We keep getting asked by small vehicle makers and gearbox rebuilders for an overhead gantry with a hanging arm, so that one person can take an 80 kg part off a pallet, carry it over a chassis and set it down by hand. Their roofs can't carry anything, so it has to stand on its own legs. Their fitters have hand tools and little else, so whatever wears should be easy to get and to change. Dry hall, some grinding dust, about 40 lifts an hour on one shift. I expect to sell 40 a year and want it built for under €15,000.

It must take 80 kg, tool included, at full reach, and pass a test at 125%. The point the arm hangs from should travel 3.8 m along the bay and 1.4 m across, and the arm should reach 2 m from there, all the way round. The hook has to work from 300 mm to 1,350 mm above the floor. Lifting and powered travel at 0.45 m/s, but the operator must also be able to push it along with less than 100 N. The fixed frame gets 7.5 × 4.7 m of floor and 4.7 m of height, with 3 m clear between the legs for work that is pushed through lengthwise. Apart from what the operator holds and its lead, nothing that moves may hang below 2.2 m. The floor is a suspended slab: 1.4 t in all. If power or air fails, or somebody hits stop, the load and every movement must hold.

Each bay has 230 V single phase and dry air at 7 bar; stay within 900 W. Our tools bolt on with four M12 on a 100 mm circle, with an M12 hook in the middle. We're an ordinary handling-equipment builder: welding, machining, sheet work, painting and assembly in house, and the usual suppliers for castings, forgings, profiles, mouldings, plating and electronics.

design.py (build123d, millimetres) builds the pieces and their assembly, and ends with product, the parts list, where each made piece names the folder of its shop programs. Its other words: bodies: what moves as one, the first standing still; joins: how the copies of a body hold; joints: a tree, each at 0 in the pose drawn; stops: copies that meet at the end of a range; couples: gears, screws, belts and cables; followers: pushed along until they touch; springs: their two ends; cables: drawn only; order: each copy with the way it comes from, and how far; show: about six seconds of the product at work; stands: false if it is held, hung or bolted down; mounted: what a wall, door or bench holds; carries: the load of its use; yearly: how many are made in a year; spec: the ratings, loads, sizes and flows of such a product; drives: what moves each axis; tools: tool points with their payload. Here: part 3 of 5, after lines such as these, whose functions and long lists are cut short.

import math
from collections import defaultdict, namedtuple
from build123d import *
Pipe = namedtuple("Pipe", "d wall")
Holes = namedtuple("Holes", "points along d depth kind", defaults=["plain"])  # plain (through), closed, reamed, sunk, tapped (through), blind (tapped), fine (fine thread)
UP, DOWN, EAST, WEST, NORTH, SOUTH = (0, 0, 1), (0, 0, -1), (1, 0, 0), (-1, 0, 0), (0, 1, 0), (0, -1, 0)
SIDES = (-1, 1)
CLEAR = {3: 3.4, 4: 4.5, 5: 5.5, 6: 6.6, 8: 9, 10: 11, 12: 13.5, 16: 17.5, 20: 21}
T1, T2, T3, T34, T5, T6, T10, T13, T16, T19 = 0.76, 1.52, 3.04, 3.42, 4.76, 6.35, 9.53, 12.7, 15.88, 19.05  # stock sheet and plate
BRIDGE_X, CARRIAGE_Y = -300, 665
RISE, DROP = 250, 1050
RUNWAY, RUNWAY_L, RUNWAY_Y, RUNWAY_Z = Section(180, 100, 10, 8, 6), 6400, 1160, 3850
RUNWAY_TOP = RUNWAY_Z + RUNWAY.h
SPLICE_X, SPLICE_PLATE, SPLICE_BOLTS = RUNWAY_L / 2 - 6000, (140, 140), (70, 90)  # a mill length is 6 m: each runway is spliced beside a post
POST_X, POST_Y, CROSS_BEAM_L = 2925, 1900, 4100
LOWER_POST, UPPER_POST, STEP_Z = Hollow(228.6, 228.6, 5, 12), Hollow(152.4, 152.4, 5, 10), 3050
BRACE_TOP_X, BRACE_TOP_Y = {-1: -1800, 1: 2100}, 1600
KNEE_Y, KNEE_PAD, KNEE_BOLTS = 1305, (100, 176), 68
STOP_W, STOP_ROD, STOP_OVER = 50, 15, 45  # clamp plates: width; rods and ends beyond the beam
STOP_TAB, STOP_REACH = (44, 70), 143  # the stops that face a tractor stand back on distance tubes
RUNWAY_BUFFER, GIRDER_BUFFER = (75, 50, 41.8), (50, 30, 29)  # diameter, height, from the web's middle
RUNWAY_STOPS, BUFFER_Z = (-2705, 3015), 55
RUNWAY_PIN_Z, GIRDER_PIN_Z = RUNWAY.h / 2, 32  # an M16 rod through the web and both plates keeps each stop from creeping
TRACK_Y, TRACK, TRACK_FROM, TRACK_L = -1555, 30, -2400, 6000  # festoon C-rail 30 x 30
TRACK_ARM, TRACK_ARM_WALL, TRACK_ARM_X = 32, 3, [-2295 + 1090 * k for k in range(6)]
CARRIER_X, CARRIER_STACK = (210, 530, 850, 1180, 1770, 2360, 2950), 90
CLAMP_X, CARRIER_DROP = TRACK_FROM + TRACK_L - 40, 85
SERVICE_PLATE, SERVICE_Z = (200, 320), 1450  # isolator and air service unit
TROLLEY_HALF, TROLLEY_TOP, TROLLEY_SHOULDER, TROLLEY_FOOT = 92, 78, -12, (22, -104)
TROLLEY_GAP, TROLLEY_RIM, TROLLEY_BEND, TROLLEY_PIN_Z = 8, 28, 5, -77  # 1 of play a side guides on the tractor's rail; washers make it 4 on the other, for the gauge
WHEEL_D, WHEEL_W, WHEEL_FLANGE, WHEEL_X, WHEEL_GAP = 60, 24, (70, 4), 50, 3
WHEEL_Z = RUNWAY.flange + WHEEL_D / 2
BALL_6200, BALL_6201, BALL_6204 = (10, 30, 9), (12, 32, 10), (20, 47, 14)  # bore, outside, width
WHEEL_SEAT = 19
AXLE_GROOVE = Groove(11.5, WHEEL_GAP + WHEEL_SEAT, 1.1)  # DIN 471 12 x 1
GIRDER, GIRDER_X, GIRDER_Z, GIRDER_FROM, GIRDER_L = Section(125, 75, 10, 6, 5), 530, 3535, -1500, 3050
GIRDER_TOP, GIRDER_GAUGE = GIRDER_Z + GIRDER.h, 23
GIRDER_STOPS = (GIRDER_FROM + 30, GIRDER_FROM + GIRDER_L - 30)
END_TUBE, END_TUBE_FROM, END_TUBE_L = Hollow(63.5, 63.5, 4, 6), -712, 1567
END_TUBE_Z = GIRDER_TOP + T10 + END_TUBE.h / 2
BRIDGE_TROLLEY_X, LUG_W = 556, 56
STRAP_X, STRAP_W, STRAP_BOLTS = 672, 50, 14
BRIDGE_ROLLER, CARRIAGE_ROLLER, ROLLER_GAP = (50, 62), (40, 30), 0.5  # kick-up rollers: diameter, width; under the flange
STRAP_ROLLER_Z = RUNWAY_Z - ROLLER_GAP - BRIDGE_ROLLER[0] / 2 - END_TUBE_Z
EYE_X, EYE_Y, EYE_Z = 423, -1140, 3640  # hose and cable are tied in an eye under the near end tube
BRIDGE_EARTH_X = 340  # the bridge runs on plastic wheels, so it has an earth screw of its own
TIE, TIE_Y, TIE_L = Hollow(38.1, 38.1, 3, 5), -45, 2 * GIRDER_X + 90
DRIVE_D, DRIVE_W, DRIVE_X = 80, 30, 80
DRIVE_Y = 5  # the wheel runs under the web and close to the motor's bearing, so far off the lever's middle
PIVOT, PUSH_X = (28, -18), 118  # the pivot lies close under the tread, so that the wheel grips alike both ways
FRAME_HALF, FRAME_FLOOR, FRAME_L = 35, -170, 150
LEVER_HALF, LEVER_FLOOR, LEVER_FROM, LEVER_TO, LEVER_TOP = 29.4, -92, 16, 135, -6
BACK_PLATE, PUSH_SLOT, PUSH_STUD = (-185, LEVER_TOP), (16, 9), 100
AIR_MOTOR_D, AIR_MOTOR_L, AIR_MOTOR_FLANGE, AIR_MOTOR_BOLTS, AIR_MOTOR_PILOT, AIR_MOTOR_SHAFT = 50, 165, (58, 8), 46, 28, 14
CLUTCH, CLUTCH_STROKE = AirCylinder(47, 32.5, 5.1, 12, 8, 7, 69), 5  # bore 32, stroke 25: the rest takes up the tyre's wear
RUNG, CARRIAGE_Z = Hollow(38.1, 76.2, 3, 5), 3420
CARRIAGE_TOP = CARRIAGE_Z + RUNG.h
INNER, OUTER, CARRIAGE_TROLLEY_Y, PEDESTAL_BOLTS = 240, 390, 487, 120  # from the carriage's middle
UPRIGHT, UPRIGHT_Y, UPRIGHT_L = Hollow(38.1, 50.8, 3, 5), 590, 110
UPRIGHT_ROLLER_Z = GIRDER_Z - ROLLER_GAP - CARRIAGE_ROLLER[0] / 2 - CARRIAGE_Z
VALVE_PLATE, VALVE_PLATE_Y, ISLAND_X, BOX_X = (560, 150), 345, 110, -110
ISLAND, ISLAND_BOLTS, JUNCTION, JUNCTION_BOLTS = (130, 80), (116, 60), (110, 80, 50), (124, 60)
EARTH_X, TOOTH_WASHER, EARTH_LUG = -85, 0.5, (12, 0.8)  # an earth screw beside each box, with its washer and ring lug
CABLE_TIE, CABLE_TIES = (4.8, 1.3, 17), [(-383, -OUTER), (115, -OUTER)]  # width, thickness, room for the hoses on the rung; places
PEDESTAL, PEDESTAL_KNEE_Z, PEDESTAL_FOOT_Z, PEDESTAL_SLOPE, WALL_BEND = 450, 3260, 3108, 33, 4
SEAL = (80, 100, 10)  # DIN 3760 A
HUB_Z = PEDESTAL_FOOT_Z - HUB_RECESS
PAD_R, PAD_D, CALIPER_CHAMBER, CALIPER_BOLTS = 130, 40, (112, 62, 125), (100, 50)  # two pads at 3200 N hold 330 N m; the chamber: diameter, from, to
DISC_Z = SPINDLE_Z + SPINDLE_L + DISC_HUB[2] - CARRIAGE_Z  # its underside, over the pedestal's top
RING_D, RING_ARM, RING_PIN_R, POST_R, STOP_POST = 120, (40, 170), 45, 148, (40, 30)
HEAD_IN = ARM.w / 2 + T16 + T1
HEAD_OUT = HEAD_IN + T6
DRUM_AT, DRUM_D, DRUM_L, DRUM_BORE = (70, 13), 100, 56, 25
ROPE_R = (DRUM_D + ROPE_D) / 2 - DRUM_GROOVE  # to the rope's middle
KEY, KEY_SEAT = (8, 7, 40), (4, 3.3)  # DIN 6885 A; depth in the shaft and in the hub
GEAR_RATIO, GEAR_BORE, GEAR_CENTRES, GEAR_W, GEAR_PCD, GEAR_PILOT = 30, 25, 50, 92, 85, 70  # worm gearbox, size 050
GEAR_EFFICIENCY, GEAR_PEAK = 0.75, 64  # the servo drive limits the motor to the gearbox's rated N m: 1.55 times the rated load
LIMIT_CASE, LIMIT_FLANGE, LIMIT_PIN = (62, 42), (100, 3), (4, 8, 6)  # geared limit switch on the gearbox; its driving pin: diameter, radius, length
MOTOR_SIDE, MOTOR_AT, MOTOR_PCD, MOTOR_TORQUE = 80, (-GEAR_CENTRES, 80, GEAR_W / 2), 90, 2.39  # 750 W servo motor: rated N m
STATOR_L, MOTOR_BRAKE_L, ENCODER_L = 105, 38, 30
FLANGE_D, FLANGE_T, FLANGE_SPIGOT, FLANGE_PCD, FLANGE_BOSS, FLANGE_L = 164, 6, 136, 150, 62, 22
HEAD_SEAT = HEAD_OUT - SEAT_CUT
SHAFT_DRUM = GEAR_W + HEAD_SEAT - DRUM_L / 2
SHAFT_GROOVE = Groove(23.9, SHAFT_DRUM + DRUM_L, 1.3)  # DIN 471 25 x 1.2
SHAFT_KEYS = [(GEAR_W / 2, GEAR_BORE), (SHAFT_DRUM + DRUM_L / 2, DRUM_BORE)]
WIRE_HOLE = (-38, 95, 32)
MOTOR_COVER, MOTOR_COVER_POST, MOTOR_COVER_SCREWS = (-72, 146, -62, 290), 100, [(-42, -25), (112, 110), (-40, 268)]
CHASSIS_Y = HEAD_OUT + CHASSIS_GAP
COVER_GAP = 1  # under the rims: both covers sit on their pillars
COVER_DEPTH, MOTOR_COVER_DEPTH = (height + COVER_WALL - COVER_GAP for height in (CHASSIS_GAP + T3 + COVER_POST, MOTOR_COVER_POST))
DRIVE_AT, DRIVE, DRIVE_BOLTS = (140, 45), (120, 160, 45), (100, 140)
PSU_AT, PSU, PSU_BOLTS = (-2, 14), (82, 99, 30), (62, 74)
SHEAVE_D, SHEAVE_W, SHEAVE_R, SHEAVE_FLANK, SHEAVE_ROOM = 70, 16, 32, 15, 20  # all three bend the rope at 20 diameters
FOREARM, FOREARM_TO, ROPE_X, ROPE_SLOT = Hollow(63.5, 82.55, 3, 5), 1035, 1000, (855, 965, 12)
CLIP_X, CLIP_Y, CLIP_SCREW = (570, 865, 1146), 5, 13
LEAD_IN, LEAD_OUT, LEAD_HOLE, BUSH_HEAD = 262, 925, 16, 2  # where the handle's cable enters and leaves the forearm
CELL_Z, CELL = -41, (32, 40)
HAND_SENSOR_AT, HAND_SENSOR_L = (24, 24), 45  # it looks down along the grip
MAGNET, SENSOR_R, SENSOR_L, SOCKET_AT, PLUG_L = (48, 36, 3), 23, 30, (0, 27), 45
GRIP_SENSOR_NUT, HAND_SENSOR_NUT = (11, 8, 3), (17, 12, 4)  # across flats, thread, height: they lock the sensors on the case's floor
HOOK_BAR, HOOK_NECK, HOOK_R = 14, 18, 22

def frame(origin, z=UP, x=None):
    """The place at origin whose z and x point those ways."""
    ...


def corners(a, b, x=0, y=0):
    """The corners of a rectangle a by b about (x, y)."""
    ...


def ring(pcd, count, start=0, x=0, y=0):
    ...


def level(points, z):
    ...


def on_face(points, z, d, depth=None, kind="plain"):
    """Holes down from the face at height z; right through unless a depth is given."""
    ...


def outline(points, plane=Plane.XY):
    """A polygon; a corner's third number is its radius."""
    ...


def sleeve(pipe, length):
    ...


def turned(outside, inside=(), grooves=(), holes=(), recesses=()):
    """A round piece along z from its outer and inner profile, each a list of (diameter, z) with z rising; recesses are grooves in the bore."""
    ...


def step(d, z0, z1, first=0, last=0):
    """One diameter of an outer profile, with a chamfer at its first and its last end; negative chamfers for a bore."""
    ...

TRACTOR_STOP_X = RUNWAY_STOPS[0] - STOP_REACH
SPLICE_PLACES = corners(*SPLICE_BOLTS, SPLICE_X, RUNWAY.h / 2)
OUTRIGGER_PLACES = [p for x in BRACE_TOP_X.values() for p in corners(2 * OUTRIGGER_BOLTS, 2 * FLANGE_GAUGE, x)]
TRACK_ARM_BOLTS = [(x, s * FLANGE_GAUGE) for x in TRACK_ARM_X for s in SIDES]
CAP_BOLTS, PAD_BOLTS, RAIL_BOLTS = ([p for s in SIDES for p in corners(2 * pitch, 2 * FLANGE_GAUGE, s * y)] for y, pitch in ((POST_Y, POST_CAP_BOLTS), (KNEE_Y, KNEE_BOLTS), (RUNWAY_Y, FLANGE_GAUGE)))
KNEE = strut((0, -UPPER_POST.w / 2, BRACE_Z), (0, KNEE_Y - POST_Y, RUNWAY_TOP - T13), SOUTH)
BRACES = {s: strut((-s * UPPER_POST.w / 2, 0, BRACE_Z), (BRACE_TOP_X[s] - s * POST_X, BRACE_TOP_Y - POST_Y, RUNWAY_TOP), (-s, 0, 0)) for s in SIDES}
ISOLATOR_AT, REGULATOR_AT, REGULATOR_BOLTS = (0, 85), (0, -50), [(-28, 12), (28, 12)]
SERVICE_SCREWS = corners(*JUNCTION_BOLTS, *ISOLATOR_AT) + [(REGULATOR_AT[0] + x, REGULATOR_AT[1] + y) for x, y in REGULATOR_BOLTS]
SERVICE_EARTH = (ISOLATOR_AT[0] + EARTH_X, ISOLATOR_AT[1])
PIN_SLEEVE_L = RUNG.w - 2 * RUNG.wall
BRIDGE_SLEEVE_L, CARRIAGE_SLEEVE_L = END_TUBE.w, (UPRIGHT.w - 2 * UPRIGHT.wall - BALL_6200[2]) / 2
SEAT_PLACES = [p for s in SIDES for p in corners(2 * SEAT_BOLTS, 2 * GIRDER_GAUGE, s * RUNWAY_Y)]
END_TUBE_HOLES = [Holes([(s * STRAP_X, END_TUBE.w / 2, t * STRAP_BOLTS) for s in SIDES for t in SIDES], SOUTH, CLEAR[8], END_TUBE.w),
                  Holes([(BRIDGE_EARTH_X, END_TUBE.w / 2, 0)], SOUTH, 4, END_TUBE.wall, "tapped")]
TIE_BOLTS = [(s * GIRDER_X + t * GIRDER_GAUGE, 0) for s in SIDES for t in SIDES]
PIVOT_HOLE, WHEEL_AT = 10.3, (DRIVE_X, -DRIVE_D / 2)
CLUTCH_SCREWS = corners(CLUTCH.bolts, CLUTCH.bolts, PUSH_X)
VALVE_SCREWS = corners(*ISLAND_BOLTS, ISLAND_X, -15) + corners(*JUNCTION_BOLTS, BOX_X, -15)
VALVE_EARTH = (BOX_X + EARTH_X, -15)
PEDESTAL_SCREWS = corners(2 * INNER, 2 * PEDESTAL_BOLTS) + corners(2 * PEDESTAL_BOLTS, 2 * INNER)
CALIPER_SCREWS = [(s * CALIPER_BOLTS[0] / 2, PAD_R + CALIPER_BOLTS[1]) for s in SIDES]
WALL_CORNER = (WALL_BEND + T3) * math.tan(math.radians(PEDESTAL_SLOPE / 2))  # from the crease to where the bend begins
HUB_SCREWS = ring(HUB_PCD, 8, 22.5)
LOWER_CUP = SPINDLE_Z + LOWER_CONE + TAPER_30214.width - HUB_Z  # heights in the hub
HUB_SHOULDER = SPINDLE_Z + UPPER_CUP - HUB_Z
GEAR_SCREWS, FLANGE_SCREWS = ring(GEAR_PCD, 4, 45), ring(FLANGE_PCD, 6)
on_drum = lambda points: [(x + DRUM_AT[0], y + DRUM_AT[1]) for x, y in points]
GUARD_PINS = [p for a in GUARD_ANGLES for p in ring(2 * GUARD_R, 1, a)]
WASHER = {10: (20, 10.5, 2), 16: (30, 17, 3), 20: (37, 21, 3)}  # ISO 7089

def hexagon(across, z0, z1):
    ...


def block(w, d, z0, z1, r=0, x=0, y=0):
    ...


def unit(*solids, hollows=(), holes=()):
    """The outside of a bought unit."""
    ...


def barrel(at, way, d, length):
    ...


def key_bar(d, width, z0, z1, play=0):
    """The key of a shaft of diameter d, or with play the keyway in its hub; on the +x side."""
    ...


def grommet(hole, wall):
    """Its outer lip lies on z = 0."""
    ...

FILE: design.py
def make_tooth_washer():
    return sleeve(Pipe(8, 1.85), TOOTH_WASHER)


def make_earth_lug():
    reach, t = EARTH_LUG
    return unit(turned(step(8, 0, t)), block(4, reach, 0, t, y=reach / 2), barrel((0, 5, 2.2), NORTH, 4, reach - 5), holes=[on_face([(0, 0)], t, 4.3)])


def make_lead_grommet():
    return grommet(LEAD_HOLE, FOREARM.wall)


def make_side_grommet():
    return grommet(WIRE_HOLE[2], T6)


def make_chassis_grommet():
    return grommet(WIRE_HOLE[2], T3)


def make_cable_clip():
    return unit(frame((0, 6, 7.3), SOUTH) * sleeve(Pipe(14.6, 2.3), 12), block(19, 12, 0, 1.8, x=9.5), holes=[on_face([(CLIP_SCREW, 0)], 1.8, 4.3)])


TRACK_WALL, TRACK_SLOT = 2, 12


def make_festoon_track():
    """Its top lies on z = 0."""
    inside = TRACK - 2 * TRACK_WALL
    return unit(block(TRACK_L, TRACK, -TRACK, 0, x=TRACK_FROM + TRACK_L / 2), holes=[Holes([(x, 0, 0) for x in TRACK_ARM_X], DOWN, CLEAR[6], TRACK_WALL)],
                hollows=[block(TRACK_L, inside, TRACK_WALL - TRACK, -TRACK_WALL, x=TRACK_FROM + TRACK_L / 2), block(TRACK_L, TRACK_SLOT, -TRACK, -TRACK / 2, x=TRACK_FROM + TRACK_L / 2)])


def hose_clamp():
    return block(20, 5, 20 - CARRIER_DROP, 4 - TRACK), frame((0, 15, -CARRIER_DROP), SOUTH) * sleeve(Pipe(46, 6), 30)


def make_cable_carrier():
    """Two pairs of rollers run on the track's lips; a link carries the clamp for hose and cable."""
    d, half = TRACK - 2 * TRACK_WALL - 0.3, TRACK / 2 - TRACK_WALL - 0.2
    rollers = [barrel((s * 22, t * half, TRACK_WALL - TRACK + d / 2), (0, -t, 0), d, 7) for s in SIDES for t in SIDES]
    axles = [barrel((s * 22, -8, -TRACK / 2), NORTH, 6, 16) for s in SIDES]
    return unit(block(70, 5, -50, -10), *rollers, *axles, *hose_clamp())


def make_end_clamp():
    return unit(block(50, TRACK - 2 * TRACK_WALL, TRACK_WALL - TRACK, -TRACK + 8), block(50, TRACK, -TRACK - 5, -TRACK), *hose_clamp())


def make_air_motor():
    """The flange's face lies on z = 0; two push-in fittings stand at the far end."""
    side, t = AIR_MOTOR_FLANGE
    body = turned(step(AIR_MOTOR_D - 8, -AIR_MOTOR_L, -75, 3) + step(AIR_MOTOR_D, -75, -t, 2) + step(AIR_MOTOR_PILOT, -t, 3))
    return unit(body, block(side, side, -t, 0, 5), *[barrel((s * 8, -10, 12 - AIR_MOTOR_L), SOUTH, 14, 25) for s in SIDES],
                holes=[Holes([(x, y, 0) for x, y in corners(AIR_MOTOR_BOLTS, AIR_MOTOR_BOLTS)], DOWN, CLEAR[5], t), Holes([(0, 0, 3)], DOWN, AIR_MOTOR_SHAFT + 0.1, 43)])


def make_air_motor_shaft():
    return unit(turned(step(AIR_MOTOR_SHAFT, -39.9, 52, 0, 0.5)), key_bar(AIR_MOTOR_SHAFT, 5, 12, 50))


DRIVE_SET_SCREW = Holes([(17, 0, DRIVE_W + 6)], WEST, 5, 9)


def make_drive_wheel_hub():
    return unit(turned(step(DRIVE_D - 20, 0, DRIVE_W) + step(34, DRIVE_W, DRIVE_W + 12, 0, 0.5), step(AIR_MOTOR_SHAFT + 0.02, 0, DRIVE_W + 12)),
                hollows=[key_bar(AIR_MOTOR_SHAFT, 5, 0, DRIVE_W + 12, 0.03)], holes=[DRIVE_SET_SCREW])


def make_drive_wheel_tyre():
    return turned(step(DRIVE_D, 0, DRIVE_W, 1.5, 1.5), step(DRIVE_D - 20, 0, DRIVE_W))


PORT_D, PORT_PITCH, PORT_Z = 9.73, 0.907, 8.2  # G1/8


CYLINDER_BOLTS = corners(CLUTCH.bolts, CLUTCH.bolts)
CYLINDER_THREADS = [on_face(CYLINDER_BOLTS, CLUTCH.length, 6, 12), Holes(level(CYLINDER_BOLTS, 0), UP, 6, 12), Holes([(0, -CLUTCH.side / 2, z) for z in (PORT_Z, CLUTCH.length - PORT_Z)], NORTH, PORT_D, 7.5)]
ROD_THREAD = on_face([(0, 0)], CLUTCH.length + CLUTCH.nose, CLUTCH.thread, CLUTCH.thread + 6)


def make_clutch_cylinder():
    c = CLUTCH
    return unit(block(c.side, c.side, 0, c.length, c.side / 10), hollows=[block(3, 5.2, 2 * PORT_Z, c.length - 2 * PORT_Z, x=s * (c.side / 2 - 1)) for s in SIDES],
                holes=[*CYLINDER_THREADS, on_face(CYLINDER_BOLTS, c.length, c.through), on_face([(0, 0)], c.length, c.rod + 0.2, c.length - 2 * PORT_Z)])


def make_clutch_rod():
    return turned(step(CLUTCH.rod, 2 * PORT_Z + 0.5, CLUTCH.length + CLUTCH.nose, 0, 0.5), holes=[ROD_THREAD])


CALIPER_FOOT, CALIPER_LIFT = 12, 1
CALIPER_PORT = Holes([(0, CALIPER_CHAMBER[0] / 2, 95)], SOUTH, PORT_D, 7.5)


def make_brake_caliper():
    """Its foot lies on z = 0 and its pads on the z axis; the jaws float on the foot's pins, and open toward -y."""
    d, low, high = CALIPER_CHAMBER
    jaws = [block(70, 78, z0, z1, 6, y=16) for z0, z1 in ((3, DISC_Z - 6), (DISC_Z + T13 + 7, low))]
    return unit(block(CALIPER_BOLTS[0] + 26, 46, 0, CALIPER_FOOT, 6, y=CALIPER_BOLTS[1] + 2), block(70, 30, 3, low, 6, y=40), *jaws, turned(step(PAD_D, DISC_Z - 6, DISC_Z)), turned(step(d, low, high, 2, 10)),
                hollows=[turned(step(28.2, DISC_Z + T13, low + 20))], holes=[on_face([(x, y - PAD_R) for x, y in CALIPER_SCREWS], CALIPER_FOOT, CLEAR[12]), CALIPER_PORT])


def make_brake_piston():
    return turned(step(PAD_D, DISC_Z + T13, DISC_Z + T13 + 7 - CALIPER_LIFT) + step(28, DISC_Z + T13 + 7 - CALIPER_LIFT, CALIPER_CHAMBER[1] + 18))


def make_air_fitting():
    return turned(step(PORT_D, -6, 0) + step(12, 0, 18, 0, 1), step(4, -6, 4) + step(6, 4, 18))


def make_shuttle_valve():
    """Either motor line fills the clutch cylinder, which presses the wheel harder; its tees pass the air on to the motor."""
    tees = [barrel((x, s * 18, z), way, d, length) for s in SIDES for x, z, way, d, length in ((0, 30, UP, 10, 14), (-22, 46, EAST, 14, 44))]
    return unit(turned(step(PORT_D, -6, 0)), hexagon(14, 0, 8), block(25, 54, 8, 30, 2), *tees)


VALVES = {"bridge": -36, "brakes": -12, "free": 12, "carriage": 36}  # each has two outlets


def make_valve_island():
    valves = [block(22, ISLAND[1] - 4, 29, 62, 2, x=x) for x in VALVES.values()]
    ports = [barrel((x + s * 6, -ISLAND[1] / 2, 16), SOUTH, 11, 14) for x in VALVES.values() for s in SIDES]
    return unit(block(*ISLAND, 0, 4, 4), block(98, ISLAND[1], 4, 29), *valves, *ports, barrel((49, 0, 16), EAST, 18, 20), holes=[on_face(corners(*ISLAND_BOLTS), 4, CLEAR[4])])


def enclosure(*more):
    glands = [barrel((x, -JUNCTION[1] / 2, 24), SOUTH, 22, 20) for x in (-28, 28)]
    return unit(block(JUNCTION_BOLTS[0] + 12, JUNCTION[1], 0, 4, 4), block(*JUNCTION[:2], 4, JUNCTION[2], 6), *glands, *more, holes=[on_face(corners(*JUNCTION_BOLTS), 4, CLEAR[4])])


def make_junction_box():
    return enclosure(barrel((JUNCTION[0] / 2, 0, 28), EAST, 18, 20))


def make_isolator():
    return enclosure()


def make_isolator_knob():
    return unit(turned(step(54, JUNCTION[2], JUNCTION[2] + 8)), block(12, 54, JUNCTION[2] + 8, JUNCTION[2] + 24, 4))


def make_air_service_unit():
    """Shut-off valve, filter, regulator and gauge, G1/2, on their wall bracket."""
    return unit(block(70, 44, 0, 4, 4), block(40, 40, 4, 20), block(110, 40, 20, 66, 4, y=-18), barrel((0, -38, 43), SOUTH, 44, 68), barrel((0, 2, 43), NORTH, 36, 45), barrel((0, -18, 66), UP, 40, 16),
                *[barrel((s * 55, -18, 43), (s, 0, 0), 22, 18) for s in SIDES], holes=[on_face(REGULATOR_BOLTS, 4, CLEAR[4])])


WORM_D, WHEEL_DISC, WHEEL_HUB, INPUT_D, INPUT_L = 24, (75, 24), 40, 19, 35
INPUT = frame(MOTOR_AT, SOUTH, EAST)  # the motor's flange face; its shaft points along z
SERVO_SCREWS = ring(MOTOR_PCD, 4, 45)
GEARBOX_THREADS = [Holes([(x, y, 0) for x, y in GEAR_SCREWS], UP, 8, 16), on_face(GEAR_SCREWS, GEAR_W, 8, 16),
                   Holes([tuple((INPUT * Pos(x, y)).position) for x, y in SERVO_SCREWS], SOUTH, 6, 12)]


def worm_wheel(play):
    middle, (d, w) = MOTOR_AT[2], WHEEL_DISC
    return step(WHEEL_HUB + 2 * play, 0, middle - w / 2 - play) + step(d + 2 * play, middle - w / 2 - play, middle + w / 2 + play) + step(WHEEL_HUB + 2 * play, middle + w / 2 + play, GEAR_W)


def worm(play):
    return step(28 + 2 * play, 4 - 40 * play, 10 - play) + step(34 + 2 * play, 10 - play, 40 + play) + step(WORM_D + 2 * play, 40 + play, 128 + play)


def make_gearbox():
    return unit(block(120, 120, 0, GEAR_W, 14), turned(step(GEAR_PILOT - 0.1, -3, 0), step(50, -3, 0)), INPUT * turned(step(68, 12, 138)), INPUT * block(MOTOR_SIDE, MOTOR_SIDE, 0, 12, 6),
                hollows=[turned(worm_wheel(0.1)), INPUT * turned(worm(0.1)), INPUT * turned(step(70.05, 0, 3.5))], holes=GEARBOX_THREADS)


def make_gearbox_wheel():
    return unit(turned(worm_wheel(0), step(GEAR_BORE, 0, GEAR_W)), hollows=[block(2 * (GEAR_BORE / 2 + KEY_SEAT[1]) - 10, KEY[0], 0, GEAR_W, x=5)])


def make_gearbox_worm():
    return unit(turned(worm(0)), hollows=[turned(step(INPUT_D + 0.02, 0, INPUT_L + 1)), key_bar(INPUT_D, 6, 0, INPUT_L + 1, 0.03)])


def make_limit_switch():
    """Its flange bears on z = 0; its lead leaves along the flange."""
    return unit(turned(step(LIMIT_FLANGE[0], 0, LIMIT_FLANGE[1]) + step(LIMIT_CASE[0], LIMIT_FLANGE[1], LIMIT_CASE[1], 0, 3)),
                hollows=[turned(step(44, 0, 2.5) + step(8.1, 2.5, 25))], holes=[on_face(GEAR_SCREWS, LIMIT_FLANGE[1], CLEAR[8])])


def make_limit_switch_shaft():
    d, r, length = LIMIT_PIN
    return unit(turned(step(2 * r + d + 2, 0, 2.3) + step(8, 2.3, 24.9)), barrel((-r, 0, 0), DOWN, d, length))


def make_motor_stator():
    """The flange's face lies on z = 0; the case is relieved at its corners for the screws."""
    reliefs = [barrel((x, y, -8), DOWN, 15, STATOR_L) for x, y in SERVO_SCREWS] + [block(14, 14, -STATOR_L, -8, x=x, y=y) for x, y in corners(MOTOR_SIDE - 12, MOTOR_SIDE - 12)]
    return unit(block(MOTOR_SIDE, MOTOR_SIDE, -STATOR_L, 0, 6), turned(step(70, 0, 3)), block(14, 24, -STATOR_L + 6, -STATOR_L + 36, x=-MOTOR_SIDE / 2 - 7),
                hollows=[*reliefs, turned(rotor(0.1))], holes=[Holes([(x, y, 0) for x, y in SERVO_SCREWS], DOWN, CLEAR[6], 8)])


def rotor(play):
    return step(12 + 2 * play, -STATOR_L - MOTOR_BRAKE_L - 10 - play, 14 - STATOR_L - play) + step(42 + 2 * play, 14 - STATOR_L - play, play - 20) + step(INPUT_D + 2 * play, play - 20, INPUT_L)


def make_motor_rotor():
    return unit(turned(rotor(0)), key_bar(INPUT_D, 6, 8, INPUT_L - 2))


def make_motor_brake():
    return unit(turned(step(72, -STATOR_L - MOTOR_BRAKE_L, -STATOR_L)), hollows=[turned(rotor(0.1))])


def make_motor_encoder():
    top = -STATOR_L - MOTOR_BRAKE_L
    return unit(turned(step(60, top - ENCODER_L, top, 4)), block(14, 18, top - ENCODER_L + 6, top - 4, x=-35), hollows=[turned(rotor(0.1))])


DRIVE_THREADS = Holes([(x, y, 0) for x, y in corners(*DRIVE_BOLTS)], UP, 4, 8)
PSU_THREADS = Holes([(x, y, 0) for x, y in corners(*PSU_BOLTS[::-1])], UP, 3, 3.5)


def make_servo_drive():
    """Its plugs lie along the +x edge."""
    w, h, t = DRIVE
    return unit(block(w, h, 0, 10, 2), block(w - 22, h, 10, t, 3, x=-11), *[block(14, 30, 10, 26, x=w / 2 - 13, y=y) for y in (-57, -19, 19, 57)], holes=[DRIVE_THREADS])


def make_power_supply():
    w, length, t = PSU
    return unit(block(length - 17, w, 0, t, x=-8.5), block(length, w, 0, 4), block(15, 49, 0, t - 10, x=length / 2 - 9.5, y=-14), holes=[PSU_THREADS])


def make_gland(d):
    across = d + 3 + (d - 16) / 2
    return unit(turned(step(d, -8, 0) + step(d - 1, 0, 6) + step(across + 1, 6, 25, 0, 3)), hexagon(across, 0, 3.5), holes=[Holes([(0, 0, 25)], DOWN, d - 7, 33)])


def make_supply_gland():
    return make_gland(20)


def make_lead_gland():
    return make_gland(16)


def make_socket():
    return turned(step(9, -19, -15) + step(16, -15, 0) + step(20, 0, 4, 0, 0.5), holes=[SOCKET_THREAD])


SOCKET_THREAD = on_face([(0, 0)], 4, 12, 9)


def panel_nut(across, bore, height):
    return unit(hexagon(across, -height, 0), holes=[Holes([(0, 0, 0)], DOWN, bore, height)])


def make_socket_nut():
    return panel_nut(19, 16, 3)


def make_plug():
    return turned(step(12, -8, 0) + step(15, 0, 12, 0.5, 0.5) + [(14, 12), (14, 32), (9, PLUG_L)])


def make_stop_button():
    return unit(turned(step(15, -34, -9.5) + step(16, -9.5, 0) + step(20, 0, 5, 0, 1)), holes=[on_face([(0, 0)], 5, 13.4, 5)])


def make_stop_button_head():
    return turned(step(13.2, 4.2, 13) + [(28, 13), (30, 15), (30, 20), (25, 25), (16, 27)])


def make_stop_button_nut():
    return turned(step(20, -4, 0), step(16, -4, 0))


def make_push_button():
    return turned(step(5.5, -23, -18) + step(10, -18, -12) + step(12, -12, 0) + step(14, 0, 1.5, 0, 0.8), holes=[on_face([(0, 0)], 1.5, 9.2, 4.1)])


def make_push_button_cap():
    return turned(step(4, -2.6, -1) + step(9.2, -1, 1.8, 0, 0.25))


def make_push_button_nut():
    return panel_nut(14, 12, 3)


CELL_THREADS = [on_face([(0, 0)], CELL[1], 8, 14), Holes([(0, 0, 0)], UP, 12, 15)]


def make_load_cell():
    return turned(step(CELL[0], 0, CELL[1], 1, 1), holes=CELL_THREADS)


def make_rope_terminal():
    """Swaged on the rope, which leaves it at z = 0."""
    return unit(turned(step(8, CELL_Z - 12, CELL_Z) + step(7.5, CELL_Z, 0, 0, 1)), hexagon(10, CELL_Z, CELL_Z + 8))


def make_grip_sensor():
    return turned(step(8, 0, SENSOR_L))


def make_grip_sensor_nut():
    return panel_nut(*GRIP_SENSOR_NUT)


def make_hand_sensor():
    return turned(step(12, 0, HAND_SENSOR_L))


def make_hand_sensor_nut():
    return panel_nut(*HAND_SENSOR_NUT)


def make_grip_magnet():
    return sleeve(Pipe(MAGNET[0], (MAGNET[0] - MAGNET[1]) / 2), MAGNET[2])


def make_hook():
    """Its collar bears on z = 0; its spring latch is drawn shut."""
    with BuildPart() as hook:
        add(turned(step(HOOK_BAR, -HOOK_NECK, -8) + step(26, -8, 0, 3) + step(12, 0, 14, 0, 1)))
        with BuildLine(Plane.XZ) as path:
            bend = JernArc((0, -HOOK_NECK), (0, -1), HOOK_R, 60)
            JernArc(bend @ 1, bend % 1, HOOK_R, -255)
        with BuildSketch(Plane.XY.offset(-HOOK_NECK)):
            Circle(HOOK_BAR / 2)
        sweep(path=path.line)
        extrude(outline([(-6, -12), (-4, -13), (-16, -53), (-18, -52)], Plane.XZ), amount=4, both=True)
    return hook.part


# ================================================================ where each copy goes, and in what order
PLACES, BODIES, JOINS, ORDER, JOINTS, COUPLES = defaultdict(list), defaultdict(list), [], [], [], []
HERE, STAND, FLIP = Location(), Rot(90, 0, 0), Rot(0, 180, 0)  # STAND sets a plate upright, its z toward -y


def listed(vector):
    return [round(c, 4) + 0 for c in vector]

class Bench:
    """A set of axes on one body, and the steps that build something there. Places and ways are given in these axes."""

    def __init__(self, axes, body, steps):
        self.axes, self.body, self.steps = axes, body, steps

    def at(self, place=HERE, body=None):
        return Bench(self.axes * place, body or self.body, self.steps)

    def aside(self, place=HERE, body=None):
        return Bench(self.axes * place, body or self.body, [])

    def point(self, *point):
        return listed((self.axes * Pos(*point)).position)

    def way(self, way):
        return listed((self.axes * Pos(way)).position - self.axes.position)

    def lay(self, piece, place=HERE, body=None):
        PLACES[piece].append(self.axes * place)
        BODIES[body or self.body].append(f"{piece}-{len(PLACES[piece])}")
        return BODIES[body or self.body][-1]

    def tie(self, piece, place, round_what):
        self.steps.append({"put": [self.lay(piece, place)], "in_place": "tied"})
        JOINS.append([*self.steps[-1]["put"], round_what, "tie"])

    def fit(self, copies, way=UP, travel=60, path=None):
        move = {"path": [self.way(leg) for leg in path]} if path else {"from": self.way(way), "travel": travel}
        self.steps.append({"put": list(copies), **(move if self.steps else {})})
        return copies

    def put(self, piece, *places, way=UP, travel=60, path=None, body=None, weld=(), press=()):
        copies = self.fit([self.lay(piece, place, body) for place in places or [HERE]], way, travel, path)
        JOINS.extend([copy, other, kind] for kind, others in (("weld", weld), ("press", press)) for copy in copies for other in others)
        return copies

    def bring(self, group, name, way=UP, travel=60, path=None):
        name = f"{name} {sum(s.get('group', '').rsplit(' ', 1)[0] == name for s in ORDER) + 1}"
        ORDER.append({"group": name, "steps": group.steps})
        self.fit([f"@{name}"], way, travel, path)

    def screw(self, piece, points, out=UP, beside=None):
        """Screws with their heads at the points; they come from the way out, and from beside where a flange is over them."""
        travel = float(piece.split("x")[-1]) + 5
        return self.put(piece, *[frame(p, out) for p in points], way=out, travel=travel, path=beside and [Vector(out) * travel, beside])

    def bolt(self, piece, points, out, grip, beside=None):
        """The same through a grip, each with a lock nut."""
        self.screw(piece, points, out, beside)
        thread, length = piece.split()[-1].split("x")
        self.put(f"Lock nut {thread}", *[frame(Vector(p) - Vector(out) * grip, -Vector(out)) for p in points], way=-Vector(out), travel=float(length) - grip + 3)

    def joint(self, kind, name, at=(0, 0, 0), axis=UP, **more):
        """A body of that name, which moves on this one."""
        JOINTS.append({"name": name, "type": kind, "on": self.body, "moves": name, "at": self.point(*at), "axis": self.way(axis), **more})
        return name


def copies(piece, shape):
    return [place * shape for place in PLACES[piece]]


def count(piece):
    return len(PLACES[piece]) + 1


def bearing(bench, kind, place, inner, outer, way, travel):
    """A ball bearing with its rings on those two bodies."""
    return bench.fit([bench.lay(f"{kind} bearing inner", place, inner), bench.lay(f"{kind} bearing outer", place, outer)], way, travel)


floor = Bench(HERE, "frame", ORDER)
BUFFER_REACH = STOP_W / 2 + T6
BRIDGE_RANGE = [x - s * (BUFFER_REACH + RUNWAY_BUFFER[1] + BRIDGE_TROLLEY_X + TROLLEY_HALF) - BRIDGE_X for s, x in zip(SIDES, RUNWAY_STOPS)]
CARRIAGE_RANGE = [y - s * (BUFFER_REACH + GIRDER_BUFFER[1] + CARRIAGE_TROLLEY_Y + TROLLEY_HALF + STOP_REACH * (s > 0)) - CARRIAGE_Y for s, y in zip(SIDES, GIRDER_STOPS)]


def build_earth(bench, stud=False):
    """A toothed washer and a ring lug, under a screw of their own or on a stud."""
    top = TOOTH_WASHER + EARTH_LUG[1]
    if stud:
        bench.screw("Button screw M4x12", [(0, 0, -T3)], DOWN)
    bench.put("Tooth washer", travel=15)
    bench.put("Earth lug", Pos(0, 0, TOOTH_WASHER), travel=15)
    if stud:
        bench.put("Lock nut M4", Pos(0, 0, top), travel=15)
    else:
        bench.screw("Cap screw M4x6", [(0, 0, top)])


def build_post(side, far):
    post = floor.aside(Pos(side * POST_X, POST_Y if far else -POST_Y) * Rot(0, 0, 0 if far else 180))
    base = post.put("Base plate")
    lower = post.put("Lower post", frame((0, 0, T19), WEST, UP), weld=base)
    shoulder = post.put("Step plate", Pos(0, 0, STEP_Z), weld=lower)
    upper = post.put("Upper post", frame((0, 0, STEP_Z + T13), WEST, UP), weld=shoulder)
    post.put("Post cap", Pos(0, 0, RUNWAY_TOP - T13), weld=upper)
    if far or side < 0:  # the festoon passes the fourth post
        knee = post.put("Knee brace", KNEE.at, way=SOUTH, weld=upper)
        post.put("Knee pad", Pos(0, KNEE_Y - POST_Y, RUNWAY_TOP - T13), weld=knee)
    if far:
        brace = post.put("Left brace" if side < 0 else "Right brace", BRACES[side].at, way=(-side, 0, 0), weld=upper)
        post.put("Outrigger", Pos(BRACE_TOP_X[side] - side * POST_X, RUNWAY_Y - POST_Y, RUNWAY_TOP), weld=brace)
    elif side > 0:
        post.put("Service plate", SERVICE, way=NORTH, weld=lower)
    floor.bring(post, "post", UP, 100)


SERVICE = frame((0, LOWER_POST.w / 2, SERVICE_Z), NORTH, WEST)
service = floor.at(Pos(POST_X, -POST_Y) * Rot(0, 0, 180) * SERVICE * Pos(0, 0, T6))


def build_frame():
    for far in (True, False):
        for side in SIDES:
            build_post(side, far)
    beams = [floor.at(Pos(s * POST_X, 0, RUNWAY_TOP) * Rot(0, 0, 90)) for s in SIDES]
    for side, beam in zip(SIDES, beams):
        beam.put("Cross beam")
        beam.bolt("Bolt M12x45", level(CAP_BOLTS + [p for p in PAD_BOLTS if p[0] > 0 or side < 0], RUNWAY.flange), UP, RUNWAY.flange + T13)
    far, near = (floor.at(Pos(0, s * RUNWAY_Y, RUNWAY_Z)) for s in (1, -1))
    runways = {}
    for side, piece, bench in ((1, "Far runway", far), (-1, "Near runway", near)):
        rail, grip = bench.aside(), RUNWAY.web + 2 * T6
        runways[side] = rail.put(piece)[0]
        rail.put("Runway end", way=WEST)
        for s in SIDES:
            rail.put("Splice plate", frame((SPLICE_X, s * RUNWAY.web / 2, RUNWAY.h / 2), (0, s, 0), EAST), way=(0, s, 0))
        rail.bolt("Bolt M12x40", [(x, -grip / 2, z) for x, z in SPLICE_PLACES], SOUTH, grip)
        bench.bring(rail, "runway", DOWN, 250)
    for beam in beams:
        for s in SIDES:
            beam.bolt("Bolt M12x45", level([p for p in RAIL_BOLTS if p[1] * s > 0], RUNWAY.flange), UP, 2 * RUNWAY.flange, beside=(0, s * RUNWAY.w, 0))
    far.bolt("Bolt M12x45", level(OUTRIGGER_PLACES, RUNWAY.h + T16), UP, RUNWAY.flange + T16)
    near.put("Track arm", *[Pos(x, 0, RUNWAY.h) * Rot(0, 0, -90) for x in TRACK_ARM_X])
    near.bolt("Bolt M8x25", level(TRACK_ARM_BOLTS, RUNWAY.h + TRACK_ARM_WALL), UP, RUNWAY.flange + TRACK_ARM_WALL)
    service.fit([service.lay(piece, Pos(*ISOLATOR_AT)) for piece in ("Isolator", "Isolator knob")], UP, 100)
    service.put("Air service unit", Pos(*REGULATOR_AT), travel=100)
    service.screw("Cap screw M4x10", level(SERVICE_SCREWS, 4))
    build_earth(service.at(Pos(*SERVICE_EARTH)))
    return runways


def build_festoon():
    track = floor.at(Pos(0, TRACK_Y, RUNWAY_TOP))
    track.put("Festoon track", way=DOWN)
    track.bolt("Button screw M6x16", [(x, 0, -TRACK_WALL) for x in TRACK_ARM_X], DOWN, TRACK_WALL + TRACK_ARM_WALL)
    for k, x in enumerate(CARRIER_X):
        ratio = min(1, (CLAMP_X - CARRIER_STACK * (len(CARRIER_X) - k) - x) / BRIDGE_RANGE[1])
        body = track.joint("slide", f"carrier {k + 1}", (x, 0, -TRACK / 2), EAST, range=[ratio * end for end in BRIDGE_RANGE])
        COUPLES.append({"follows": body, "drive": "bridge", "ratio": ratio, "cable": True})
        track.put("Cable carrier", Pos(x, 0), way=EAST, travel=CLAMP_X + 100 - x, body=body)
    JOINS.append([*track.put("End clamp", Pos(CLAMP_X, 0), way=EAST, travel=100), "Festoon track-1", "clamp"])


def build_end_stop(beam, section, x, facing, side, tube=False):
    """Two plates clamped on the beam's flanges, over the ends of a rod through its web; one carries the buffer."""
    kind, size, rod, pin, pin_z = ("Runway", RUNWAY_BUFFER, 160, 120, RUNWAY_PIN_Z) if section is RUNWAY else ("Girder", GIRDER_BUFFER, 130, 95, GIRDER_PIN_Z)
    stop, ahead, cheek = beam.at(Pos(x, 0)), (facing, 0, 0), lambda s: frame((0, s * section.w / 2, section.h / 2), (0, s, 0), (-s, 0, 0))
    on_axis = lambda reach: (facing * (STOP_W / 2 + reach), side * size[2], BUFFER_Z)
    stop.screw(f"Threaded rod M16x{pin}", [(0, side * pin / 2, pin_z)], (0, side, 0))
    for s in SIDES:
        stop.put("Lock nut M16", frame((0, s * (section.web / 2 + T6 * (x == TRACTOR_STOP_X)), pin_z), (0, s, 0)), way=(0, s, 0), travel=65)
    half = stop.aside()
    half.put("Stop tab", frame(on_axis(0), ahead, NORTH), way=ahead, weld=half.put(f"{kind} stop plate", cheek(side)))
    if tube:
        half.put("Stop tube", frame(on_axis(T6), ahead), way=ahead)
    half.put(f"{kind} buffer", frame(on_axis(T6 + STOP_REACH * tube), ahead), way=ahead)
    half.screw("Cap screw M10x160" if tube else "Cap screw M10x16", [on_axis(0)], (-facing, 0, 0))
    stop.bring(half, "end stop", (0, side, 0), 100)
    stop.put(f"{kind} stop plate", cheek(-side), way=(0, -side, 0))
    heights = (-STOP_ROD, section.h + STOP_ROD)
    stop.screw(f"Threaded rod M12x{rod}", [(0, side * rod / 2, z) for z in heights], (0, side, 0))
    for s in SIDES:
        stop.put("Lock nut M12", *[frame((0, s * (section.w / 2 + T10), z), (0, s, 0)) for z in heights], way=(0, s, 0), travel=45)


def trolley_half(section, floats):
    """From the web's middle to the plate's inner face."""
    return section.w / 2 + TROLLEY_GAP + WASHER[20][2] * floats


def build_trolley(trolley, section, floats):
    """Each half goes on the beam from its side."""
    for s in SIDES:
        half = trolley.aside(frame((0, s * (trolley_half(section, floats) + T5), 0), (0, -s, 0), (s, 0, 0)))
        axles = [(t * WHEEL_X, WHEEL_Z) for t in SIDES]
        half.put("Trolley plate")
        half.put("Wheel axle", *[Pos(x, y, T5) for x, y in axles])
        half.screw("Button screw M8x16", level(axles, 0), DOWN)
        for x, y in axles:
            hub = half.aside(Pos(x, y, T5 + WHEEL_GAP))
            body = hub.joint("hinge", f"wheel {count('Wheel')}")
            wheel = hub.put("Wheel", body=body)[0]
            JOINS.append([bearing(hub, "Wheel", Pos(0, 0, WHEEL_SEAT - BALL_6201[2]), half.body, body, DOWN, 30)[1], wheel, "press"])
            half.bring(hub, "wheel", UP, 30)
        half.put("Axle circlip", *[Pos(x, y, T5 + AXLE_GROOVE.z) for x, y in axles], travel=15)
        trolley.bring(half, "trolley half", (0, s, 0), 80)
    piece, inner = ("Bridge spacer", T10 / 2) if section is RUNWAY else ("Carriage spacer", RUNG.w / 2)
    trolley.put(piece, *[frame((0, s * inner, TROLLEY_PIN_Z), (0, s, 0)) for s in SIDES], path=[(0, 0, -100)])
    if floats:
        trolley.put("Washer M20", *[frame((0, s * trolley_half(section, False), TROLLEY_PIN_Z), (0, s, 0)) for s in SIDES], path=[(0, 0, -100)])


def pin_trolley(trolley, section, floats):
    half = trolley_half(section, floats) + T5
    trolley.bolt("Bolt M20x160" if section is RUNWAY else "Bolt M20x140", [(0, half, TROLLEY_PIN_Z)], NORTH, 2 * half)


def build_roller(bench, grip):
    """A kick-up roller along z, half a millimetre under the beam: it takes the uplift when the arm reaches out."""
    pack = bench.aside()
    pack.put("Bridge sleeve", Pos(0, 0, -BRIDGE_SLEEVE_L / 2))
    pack.put("Bridge roller", Pos(0, 0, -BRIDGE_ROLLER[1] / 2), travel=80, body=bench.joint("hinge", f"bridge roller {count('Bridge roller')}"))
    bench.bring(pack, "roller", NORTH)
    bench.bolt("Bolt M10x90", [(0, 0, grip / 2)], UP, grip)


def build_sheave(bench, way, travel, piece="Sheave", width=SHEAVE_W, spacer="Short spacer"):
    """A sheave or a roller on its ball bearing: its axis is z, its middle the origin; its bolt clamps the spacers and the inner ring."""
    pack = bench.aside()
    body = pack.joint("hinge", f"{piece.lower()} {count(piece)}")
    sheave = pack.put(piece, Pos(0, 0, -width / 2), body=body)[0]
    JOINS.append([bearing(pack, "Sheave", Pos(0, 0, -BALL_6200[2] / 2), bench.body, body, UP, 30)[1], sheave, "press"])
    pack.put("Sheave circlip", Pos(0, 0, BALL_6200[2] / 2), travel=15, body=body)
    for s in SIDES if spacer else ():
        pack.put(spacer, frame((0, 0, s * BALL_6200[2] / 2), (0, 0, s)), way=(0, 0, s))
    bench.bring(pack, "sheave", way, travel)


FOLLOWERS, DRIVES, SPRINGS = [], [], []
BRIDGE_TRACTOR, CARRIAGE_TRACTOR = frame((END_TUBE_FROM, DRIVE_Y - RUNWAY_Y, RUNWAY_Z), UP, WEST), frame((GIRDER_X + DRIVE_Y, UPRIGHT_Y + UPRIGHT.h / 2, GIRDER_Z), UP, NORTH)


def build_channel(bench, name, z, half, cheek, back=()):
    """A floor welded between two cheeks."""
    base = bench.put(f"{name} floor", Pos(0, 0, z), way=EAST, weld=back)
    for s in SIDES:
        bench.put(f"{name} cheek", Pos(0, s * half + cheek * (s < 0)) * STAND, way=(0, s, 0), weld=[*base, *back])
    return base[0]


def build_cylinder(bench, name, out, stroke):
    """An air cylinder with its rod drawn so far out; air at the rod's end pulls it in by the stroke."""
    rod = bench.joint("slide", name, (0, 0, CLUTCH.length), range=[-stroke, 0])
    by = bench.fit([bench.lay("Clutch cylinder"), bench.lay("Clutch rod", Pos(0, 0, out), rod)])
    bench.put("Air fitting", frame((0, -CLUTCH.side / 2, CLUTCH.length - PORT_Z), SOUTH), way=SOUTH, travel=20)
    DRIVES.append({"joint": rod, "by": by, "rated": 370, "peak": 480, "speed": 100})  # bore 32, pulling: with its friction at 6 bar, and at 7 bar
    return rod


def build_tractor(tractor, mount, beam, name):
    """A braked air motor on a lever. A spring holds its wheel on the beam, so that the axis stops when the air goes; the cylinder
    presses it harder while the motor runs, and pulls it off for pushing by hand."""
    back = tractor.put(f"{name} tractor back", frame((0, 0, 0), EAST, NORTH), way=EAST, weld=mount)
    build_channel(tractor, f"{name} tractor", FRAME_FLOOR, FRAME_HALF, T34, back)
    clutch = tractor.aside(Pos(PUSH_X, 0, FRAME_FLOOR - CLUTCH.length) * Rot(0, 0, 90))
    rod = build_cylinder(clutch, f"{name.lower()} clutch", CLUTCH_STROKE, CLUTCH_STROKE)
    clutch.put("Shuttle valve", frame((0, -CLUTCH.side / 2, PORT_Z), SOUTH, EAST), way=SOUTH, travel=20)
    tractor.bring(clutch, "clutch", DOWN)
    tractor.screw("Cap screw M6x12", level(CLUTCH_SCREWS, FRAME_FLOOR + T34))
    pusher, nose = tractor.at(Pos(PUSH_X, 0), rod), FRAME_FLOOR + CLUTCH.nose + CLUTCH_STROKE
    pusher.put(f"Threaded rod M8x{PUSH_STUD}", Pos(0, 0, nose - 12 + PUSH_STUD), travel=20)
    pusher.put("Nut M8", Pos(0, 0, nose), travel=PUSH_STUD)
    pusher.put("Lock nut M8", frame((0, 0, LEVER_FLOOR - 1), DOWN), travel=40)
    spring = tractor.put("Brake spring", Pos(PUSH_X, 0, FRAME_FLOOR + T34), travel=120)[0]
    swing = -math.degrees(CLUTCH_STROKE / (PUSH_X - PIVOT[0]))
    weldment = tractor.aside(body=tractor.joint("hinge", f"{name.lower()} tractor lever", (PIVOT[0], 0, PIVOT[1]), SOUTH, range=[1.2 * swing, 0]))
    lever, lever_floor = tractor.at(body=weldment.body), build_channel(weldment, "Lever", LEVER_FLOOR, LEVER_HALF, T6)
    tractor.bring(weldment, "tractor lever", UP, 150)
    tractor.put("Washer M10", *[frame((PIVOT[0], s * (LEVER_HALF + 0.1), PIVOT[1]), (0, s, 0)) for s in SIDES])
    tractor.bolt("Bolt M10x90", [(PIVOT[0], -FRAME_HALF, PIVOT[1])], SOUTH, 2 * FRAME_HALF)
    FOLLOWERS.append({"joint": lever.body, "between": [lever_floor, *pusher.put("Lock nut M8", Pos(0, 0, LEVER_FLOOR + T6), travel=25)], "toward": 1})
    SPRINGS.append({"copy": spring, "from": [tractor.body, tractor.point(PUSH_X, 0, FRAME_FLOOR + T34)], "to": [lever.body, tractor.point(PUSH_X, 0, LEVER_FLOOR)]})
    motor = lever.at(frame((WHEEL_AT[0], LEVER_HALF, WHEEL_AT[1]), SOUTH, UP))
    wheel = motor.at(Pos(0, 0, LEVER_HALF - DRIVE_Y - DRIVE_W / 2), motor.joint("hinge", f"{name.lower()} drive wheel"))
    tyre = wheel.fit([wheel.lay("Drive wheel tyre"), wheel.lay("Drive wheel hub")], EAST, 100)[0]
    by = motor.fit([motor.lay("Air motor"), motor.lay("Air motor shaft", body=wheel.body)], DOWN, 70)
    motor.screw("Cap screw M5x16", level(corners(AIR_MOTOR_BOLTS, AIR_MOTOR_BOLTS), -AIR_MOTOR_FLANGE[1]), DOWN)
    wheel.screw("Set screw M5x8", DRIVE_SET_SCREW.points, EAST)
    COUPLES.append({"follows": wheel.body, "drive": tractor.body, "between": [tyre, beam], "friction": True})
    DRIVES.append({"joint": tractor.body, "by": by, "rated": 250, "peak": 320, "speed": 500, "brake": True})  # 10 N m at 120 rpm on the 80 wheel, and its starting torque


BRIDGE_EARTH = frame((BRIDGE_EARTH_X, END_TUBE.w / 2, 0), NORTH, EAST)


def girder_axes(bench, side):
    return bench.at(Pos(side * GIRDER_X, 0, GIRDER_Z) * Rot(0, 0, 90))


def build_bridge(runways):
    bridge = floor.aside(Pos(BRIDGE_X, 0), floor.joint("slide", "bridge", (BRIDGE_X, 0, RUNWAY_Z), EAST, range=BRIDGE_RANGE))
    girders = {-1: girder_axes(bridge, -1).put("Girder")[0]}
    for side in SIDES:
        end = bridge.aside(Pos(0, side * RUNWAY_Y, END_TUBE_Z))
        tube = end.put("End tube")
        end.put("Girder seat", *[Pos(s * GIRDER_X, 0, -END_TUBE.h / 2 - T10) for s in SIDES], way=DOWN, weld=tube)
        end.put("Hanger lug", *[Pos(s * BRIDGE_TROLLEY_X, T10 / 2, END_TUBE.h / 2) * STAND for s in SIDES], weld=tube)
        if side < 0:
            build_tractor(Bench(bridge.axes * BRIDGE_TRACTOR, end.body, end.steps), tube, runways[side], "Bridge")
            eye = end.at(frame((EYE_X, EYE_Y + RUNWAY_Y, -END_TUBE.h / 2), SOUTH, WEST))
            eye.put("Hose eye", way=DOWN, weld=tube)
            eye.put("Side grommet", Pos(0, END_TUBE_Z - END_TUBE.h / 2 - EYE_Z, T6), travel=15)
            build_earth(end.at(BRIDGE_EARTH))
        for x, out in [(END_TUBE_FROM + END_TUBE_L, EAST), (END_TUBE_FROM, WEST)][:1 + (side > 0)]:
            end.put("End plug", frame((x, 0, 0), out), way=out, travel=20, press=tube)
        for s in SIDES:
            end.put("Roller strap", *[Pos(t * STRAP_X, s * END_TUBE.w / 2 + T6 * (s > 0)) * STAND for t in SIDES], way=(0, s, 0))
        grip = END_TUBE.w + 2 * T6
        end.bolt("Bolt M8x90", [(x, -grip / 2, z) for x, _, z in END_TUBE_HOLES[0].points], SOUTH, grip)
        for s in SIDES:
            build_roller(end.at(Pos(s * STRAP_X, 0, STRAP_ROLLER_Z) * STAND), grip)
        bridge.bring(end, "end carriage")
    girders[1] = girder_axes(bridge, 1).put("Girder", way=DOWN, travel=150)[0]
    for s in SIDES:
        girder_axes(bridge, s).bolt("Bolt M10x35", level(SEAT_PLACES, GIRDER.h + T10), UP, T10 + GIRDER.flange)
    tie = bridge.at(Pos(0, TIE_Y, GIRDER_TOP + TIE.h / 2))
    tube = tie.put("Cross tie")
    for s in SIDES:
        tie.put("Tie plug", frame((s * TIE_L / 2, 0, 0), (s, 0, 0)), way=(s, 0, 0), travel=20, press=tube)
    tie.put("Tie sleeve", *[Pos(x, y, TIE.wall - TIE.h / 2) for x, y in TIE_BOLTS])
    tie.bolt("Bolt M10x65", level(TIE_BOLTS, TIE.h / 2), UP, TIE.h + GIRDER.flange)
    for s in SIDES:
        build_end_stop(girder_axes(bridge, s), GIRDER, GIRDER_STOPS[0], 1, 1)
        build_end_stop(girder_axes(bridge, s), GIRDER, GIRDER_STOPS[1], -1, 1, tube=True)
    hung = floor.at(Pos(BRIDGE_X, 0), bridge.body)
    trolleys = [(hung.at(Pos(x, y, RUNWAY_Z)), RUNWAY, y > 0) for x, y in corners(2 * BRIDGE_TROLLEY_X, 2 * RUNWAY_Y)]
    for trolley in trolleys:
        build_trolley(*trolley)
    hung.bring(bridge, "bridge", DOWN, 400)
    for trolley in trolleys:
        pin_trolley(*trolley)
    for t in SIDES:
        runway = floor.at(Pos(0, t * RUNWAY_Y, RUNWAY_Z))
        build_end_stop(runway, RUNWAY, TRACTOR_STOP_X if t < 0 else RUNWAY_STOPS[0], 1, -1, tube=t < 0)
        build_end_stop(runway, RUNWAY, RUNWAY_STOPS[1], -1, -1)
    return hung, girders


def build_ladder(carriage, girders):
    middle = carriage.at(Pos(0, 0, CARRIAGE_Z + RUNG.h / 2))
    along = lambda x, y=0: Pos(x, y) * Rot(0, 0, 90)
    left = middle.put("Side member", along(-GIRDER_X))
    inner = middle.put("Inner rung", *[Pos(0, s * INNER) for s in SIDES], weld=left)
    outer = middle.put("Outer rung", *[Pos(0, s * OUTER) for s in SIDES], weld=left)
    right = middle.put("Side member", along(GIRDER_X), way=EAST, weld=inner + outer)
    middle.put("Long stringer", *[along(s * INNER) for s in SIDES], travel=100, weld=inner)
    for t, rungs in zip(SIDES, zip(inner, outer)):
        short = middle.put("Short stringer", *[along(s * INNER, t * (INNER + OUTER) / 2) for s in SIDES], travel=100, weld=rungs)
    carriage.put("Crush tube", *[Pos(x, y, CARRIAGE_Z + RUNG.wall) for x, y in PEDESTAL_SCREWS], travel=80)
    carriage.put("Valve plate", Pos(0, VALVE_PLATE_Y, CARRIAGE_TOP), weld=[*short, outer[1]])
    for s, member in zip(SIDES, (left, right)):
        for t in SIDES:
            carriage.put("Pin sleeve", frame((s * GIRDER_X - PIN_SLEEVE_L / 2, t * CARRIAGE_TROLLEY_Y, GIRDER_Z + TROLLEY_PIN_Z), EAST), way=(0, t, 0), travel=100, weld=member)
            upright = carriage.put("Upright", frame((s * GIRDER_X, t * UPRIGHT_Y, CARRIAGE_Z), NORTH, UP), way=(0, t, 0), weld=member)
    build_tractor(carriage.at(CARRIAGE_TRACTOR), upright, girders[1], "Carriage")
    for x, y in corners(2 * GIRDER_X, 2 * UPRIGHT_Y):
        roller = carriage.at(frame((x, y, CARRIAGE_Z + UPRIGHT_ROLLER_Z), EAST, NORTH))
        build_sheave(roller, NORTH, 60, "Carriage roller", CARRIAGE_ROLLER[1], "Carriage sleeve")
        roller.bolt("Bolt M10x55", [(0, 0, UPRIGHT.w / 2)], UP, UPRIGHT.w)
    for x, y in CABLE_TIES:
        middle.tie("Cable tie", frame((x, y, 0), EAST, NORTH), outer[0])
    valves = carriage.at(Pos(0, VALVE_PLATE_Y, CARRIAGE_TOP + T5))
    valves.put("Valve island", Pos(ISLAND_X, -15))
    valves.put("Junction box", Pos(BOX_X, -15))
    valves.screw("Cap screw M4x10", level(VALVE_SCREWS, 4))
    build_earth(valves.at(Pos(*VALVE_EARTH)))


def build_pedestal(carriage):
    pedestal = carriage.aside()
    top = pedestal.put("Pedestal top", Pos(0, 0, CARRIAGE_Z - T19))
    walls = [pedestal.at(Rot(0, 0, 90 * k)).put("Pedestal wall", Pos(0, PEDESTAL / 2, PEDESTAL_KNEE_Z + WALL_CORNER) * STAND, way=(1, 1, -1), weld=top)[0] for k in range(4)]
    JOINS.extend([a, b, "weld"] for a, b in zip(walls, walls[1:] + walls[:1]))
    foot = pedestal.put("Pedestal foot", Pos(0, 0, PEDESTAL_FOOT_Z - T16), way=DOWN, weld=walls)
    hub = pedestal.aside(Pos(0, 0, HUB_Z))
    housing = hub.put("Swivel hub")
    hub.put("Swivel bearing cup", Pos(0, 0, HUB_SHOULDER), press=housing)
    hub.put("Swivel bearing cup", Pos(0, 0, LOWER_CUP) * FLIP, way=DOWN, press=housing)
    hub.put("Swivel bearing cone", Pos(0, 0, LOWER_CUP) * FLIP, way=DOWN, body="swivel")
    pedestal.bring(hub, "hub", path=[(0, 0, 70), (0, -30, 0), (0, 0, 300)])
    pedestal.screw("Cap screw M12x35", level(HUB_SCREWS, PEDESTAL_FOOT_Z - T16), DOWN)
    pedestal.put("Swivel seal", Pos(0, 0, HUB_Z - SEAL[2] - 1), way=DOWN, press=foot)
    pedestal.put("Stop post", Pos(0, POST_R, CARRIAGE_Z - T19) * FLIP, path=[(0, 0, -22), (0, -POST_R - 130, 0), (0, 0, 100)])
    return pedestal


def screw_cover(side, places, depth, s):
    """Rubber washers keep the heads from cracking the cover."""
    out, face = (0, 0, s), s * (HEAD_OUT + COVER_GAP + depth)
    side.put("Cover washer", *[frame(p, out) for p in level(places, face)], way=out, travel=10)
    side.screw("Button screw M4x10", level(places, face + s), out)


def build_hoist(side):
    gear = side.aside(Pos(*DRUM_AT, HEAD_SEAT))
    drum = gear.joint("hinge", "drum", range=[-RISE / ROPE_PER_DEGREE, DROP / ROPE_PER_DEGREE])
    motor = gear.at(INPUT)
    rotor_body = motor.joint("hinge", "motor")
    _, wheel, screw = gear.fit([gear.lay("Gearbox"), gear.lay("Gearbox wheel", body=drum), motor.lay("Gearbox worm", body=rotor_body)])
    by = motor.fit([motor.lay("Motor stator"), motor.lay("Motor rotor", body=rotor_body), motor.lay("Motor brake"), motor.lay("Motor encoder")], DOWN)[:2]
    motor.screw("Cap screw M6x16", level(SERVO_SCREWS, -8), DOWN)
    side.bring(gear, "hoist drive", UP, 120)
    side.screw("Cap screw M8x20", level(on_drum(GEAR_SCREWS), HEAD_IN), DOWN)
    shaft = side.aside(Pos(*DRUM_AT, HEAD_SEAT + GEAR_W) * Rot(180, 0, 0), drum)
    shaft.put("Key", *[frame((d / 2 - KEY_SEAT[0], 0, z), EAST, UP) for z, d in SHAFT_KEYS], way=EAST, press=shaft.put("Drum shaft"))
    shaft.put("Rope drum", Pos(0, 0, SHAFT_DRUM), travel=100)
    shaft.put("Drum circlip", Pos(0, 0, SHAFT_GROOVE.z), travel=40)
    side.bring(shaft, "drum", DOWN, 240)
    end = side.aside(Pos(*DRUM_AT, -HEAD_SEAT - FLANGE_T))
    flange = end.put("Bearing flange")
    end.put("Guard pin", *[Pos(x, y) for x, y in GUARD_PINS], press=flange)
    JOINS.append([bearing(end, "Drum", Pos(0, 0, FLANGE_L - BALL_6204[2]), drum, side.body, UP, 120)[1], *flange, "press"])
    JOINS.append(["Drum bearing inner-1", "Drum shaft-1", "press"])
    side.bring(end, "bearing flange", DOWN, 120)
    side.screw("Button screw M6x12", level(on_drum(FLANGE_SCREWS), -HEAD_SEAT - FLANGE_T), DOWN)
    limits = side.at(Pos(*DRUM_AT, HEAD_SEAT + GEAR_W))
    limits.fit([limits.lay("Limit switch"), limits.lay("Limit switch shaft", body=drum)], travel=20)
    limits.screw("Button screw M8x12", level(GEAR_SCREWS, LIMIT_FLANGE[1]))
    side.put("Cover pillar", *[Pos(x, y, HEAD_OUT) for x, y in MOTOR_COVER_SCREWS], travel=15)
    side.put("Motor cover", Pos(0, 0, HEAD_OUT + COVER_GAP), travel=120)
    screw_cover(side, MOTOR_COVER_SCREWS, MOTOR_COVER_DEPTH, 1)
    COUPLES.append({"follows": rotor_body, "drive": drum, "ratio": GEAR_RATIO, "between": [screw, wheel], "unit": True})
    DRIVES.append({"joint": drum, "by": by, "rated": round(MOTOR_TORQUE * GEAR_RATIO * GEAR_EFFICIENCY), "peak": GEAR_PEAK, "speed": round(500 / ROPE_PER_DEGREE), "brake": True})


ROPE_PER_DEGREE = math.radians(ROPE_R)
DECK = Pos(0, 0, -CHASSIS_Y - T3)  # the chassis' outer face, on which the electrics hang
hanging = lambda x, y: Pos(x, y) * FLIP
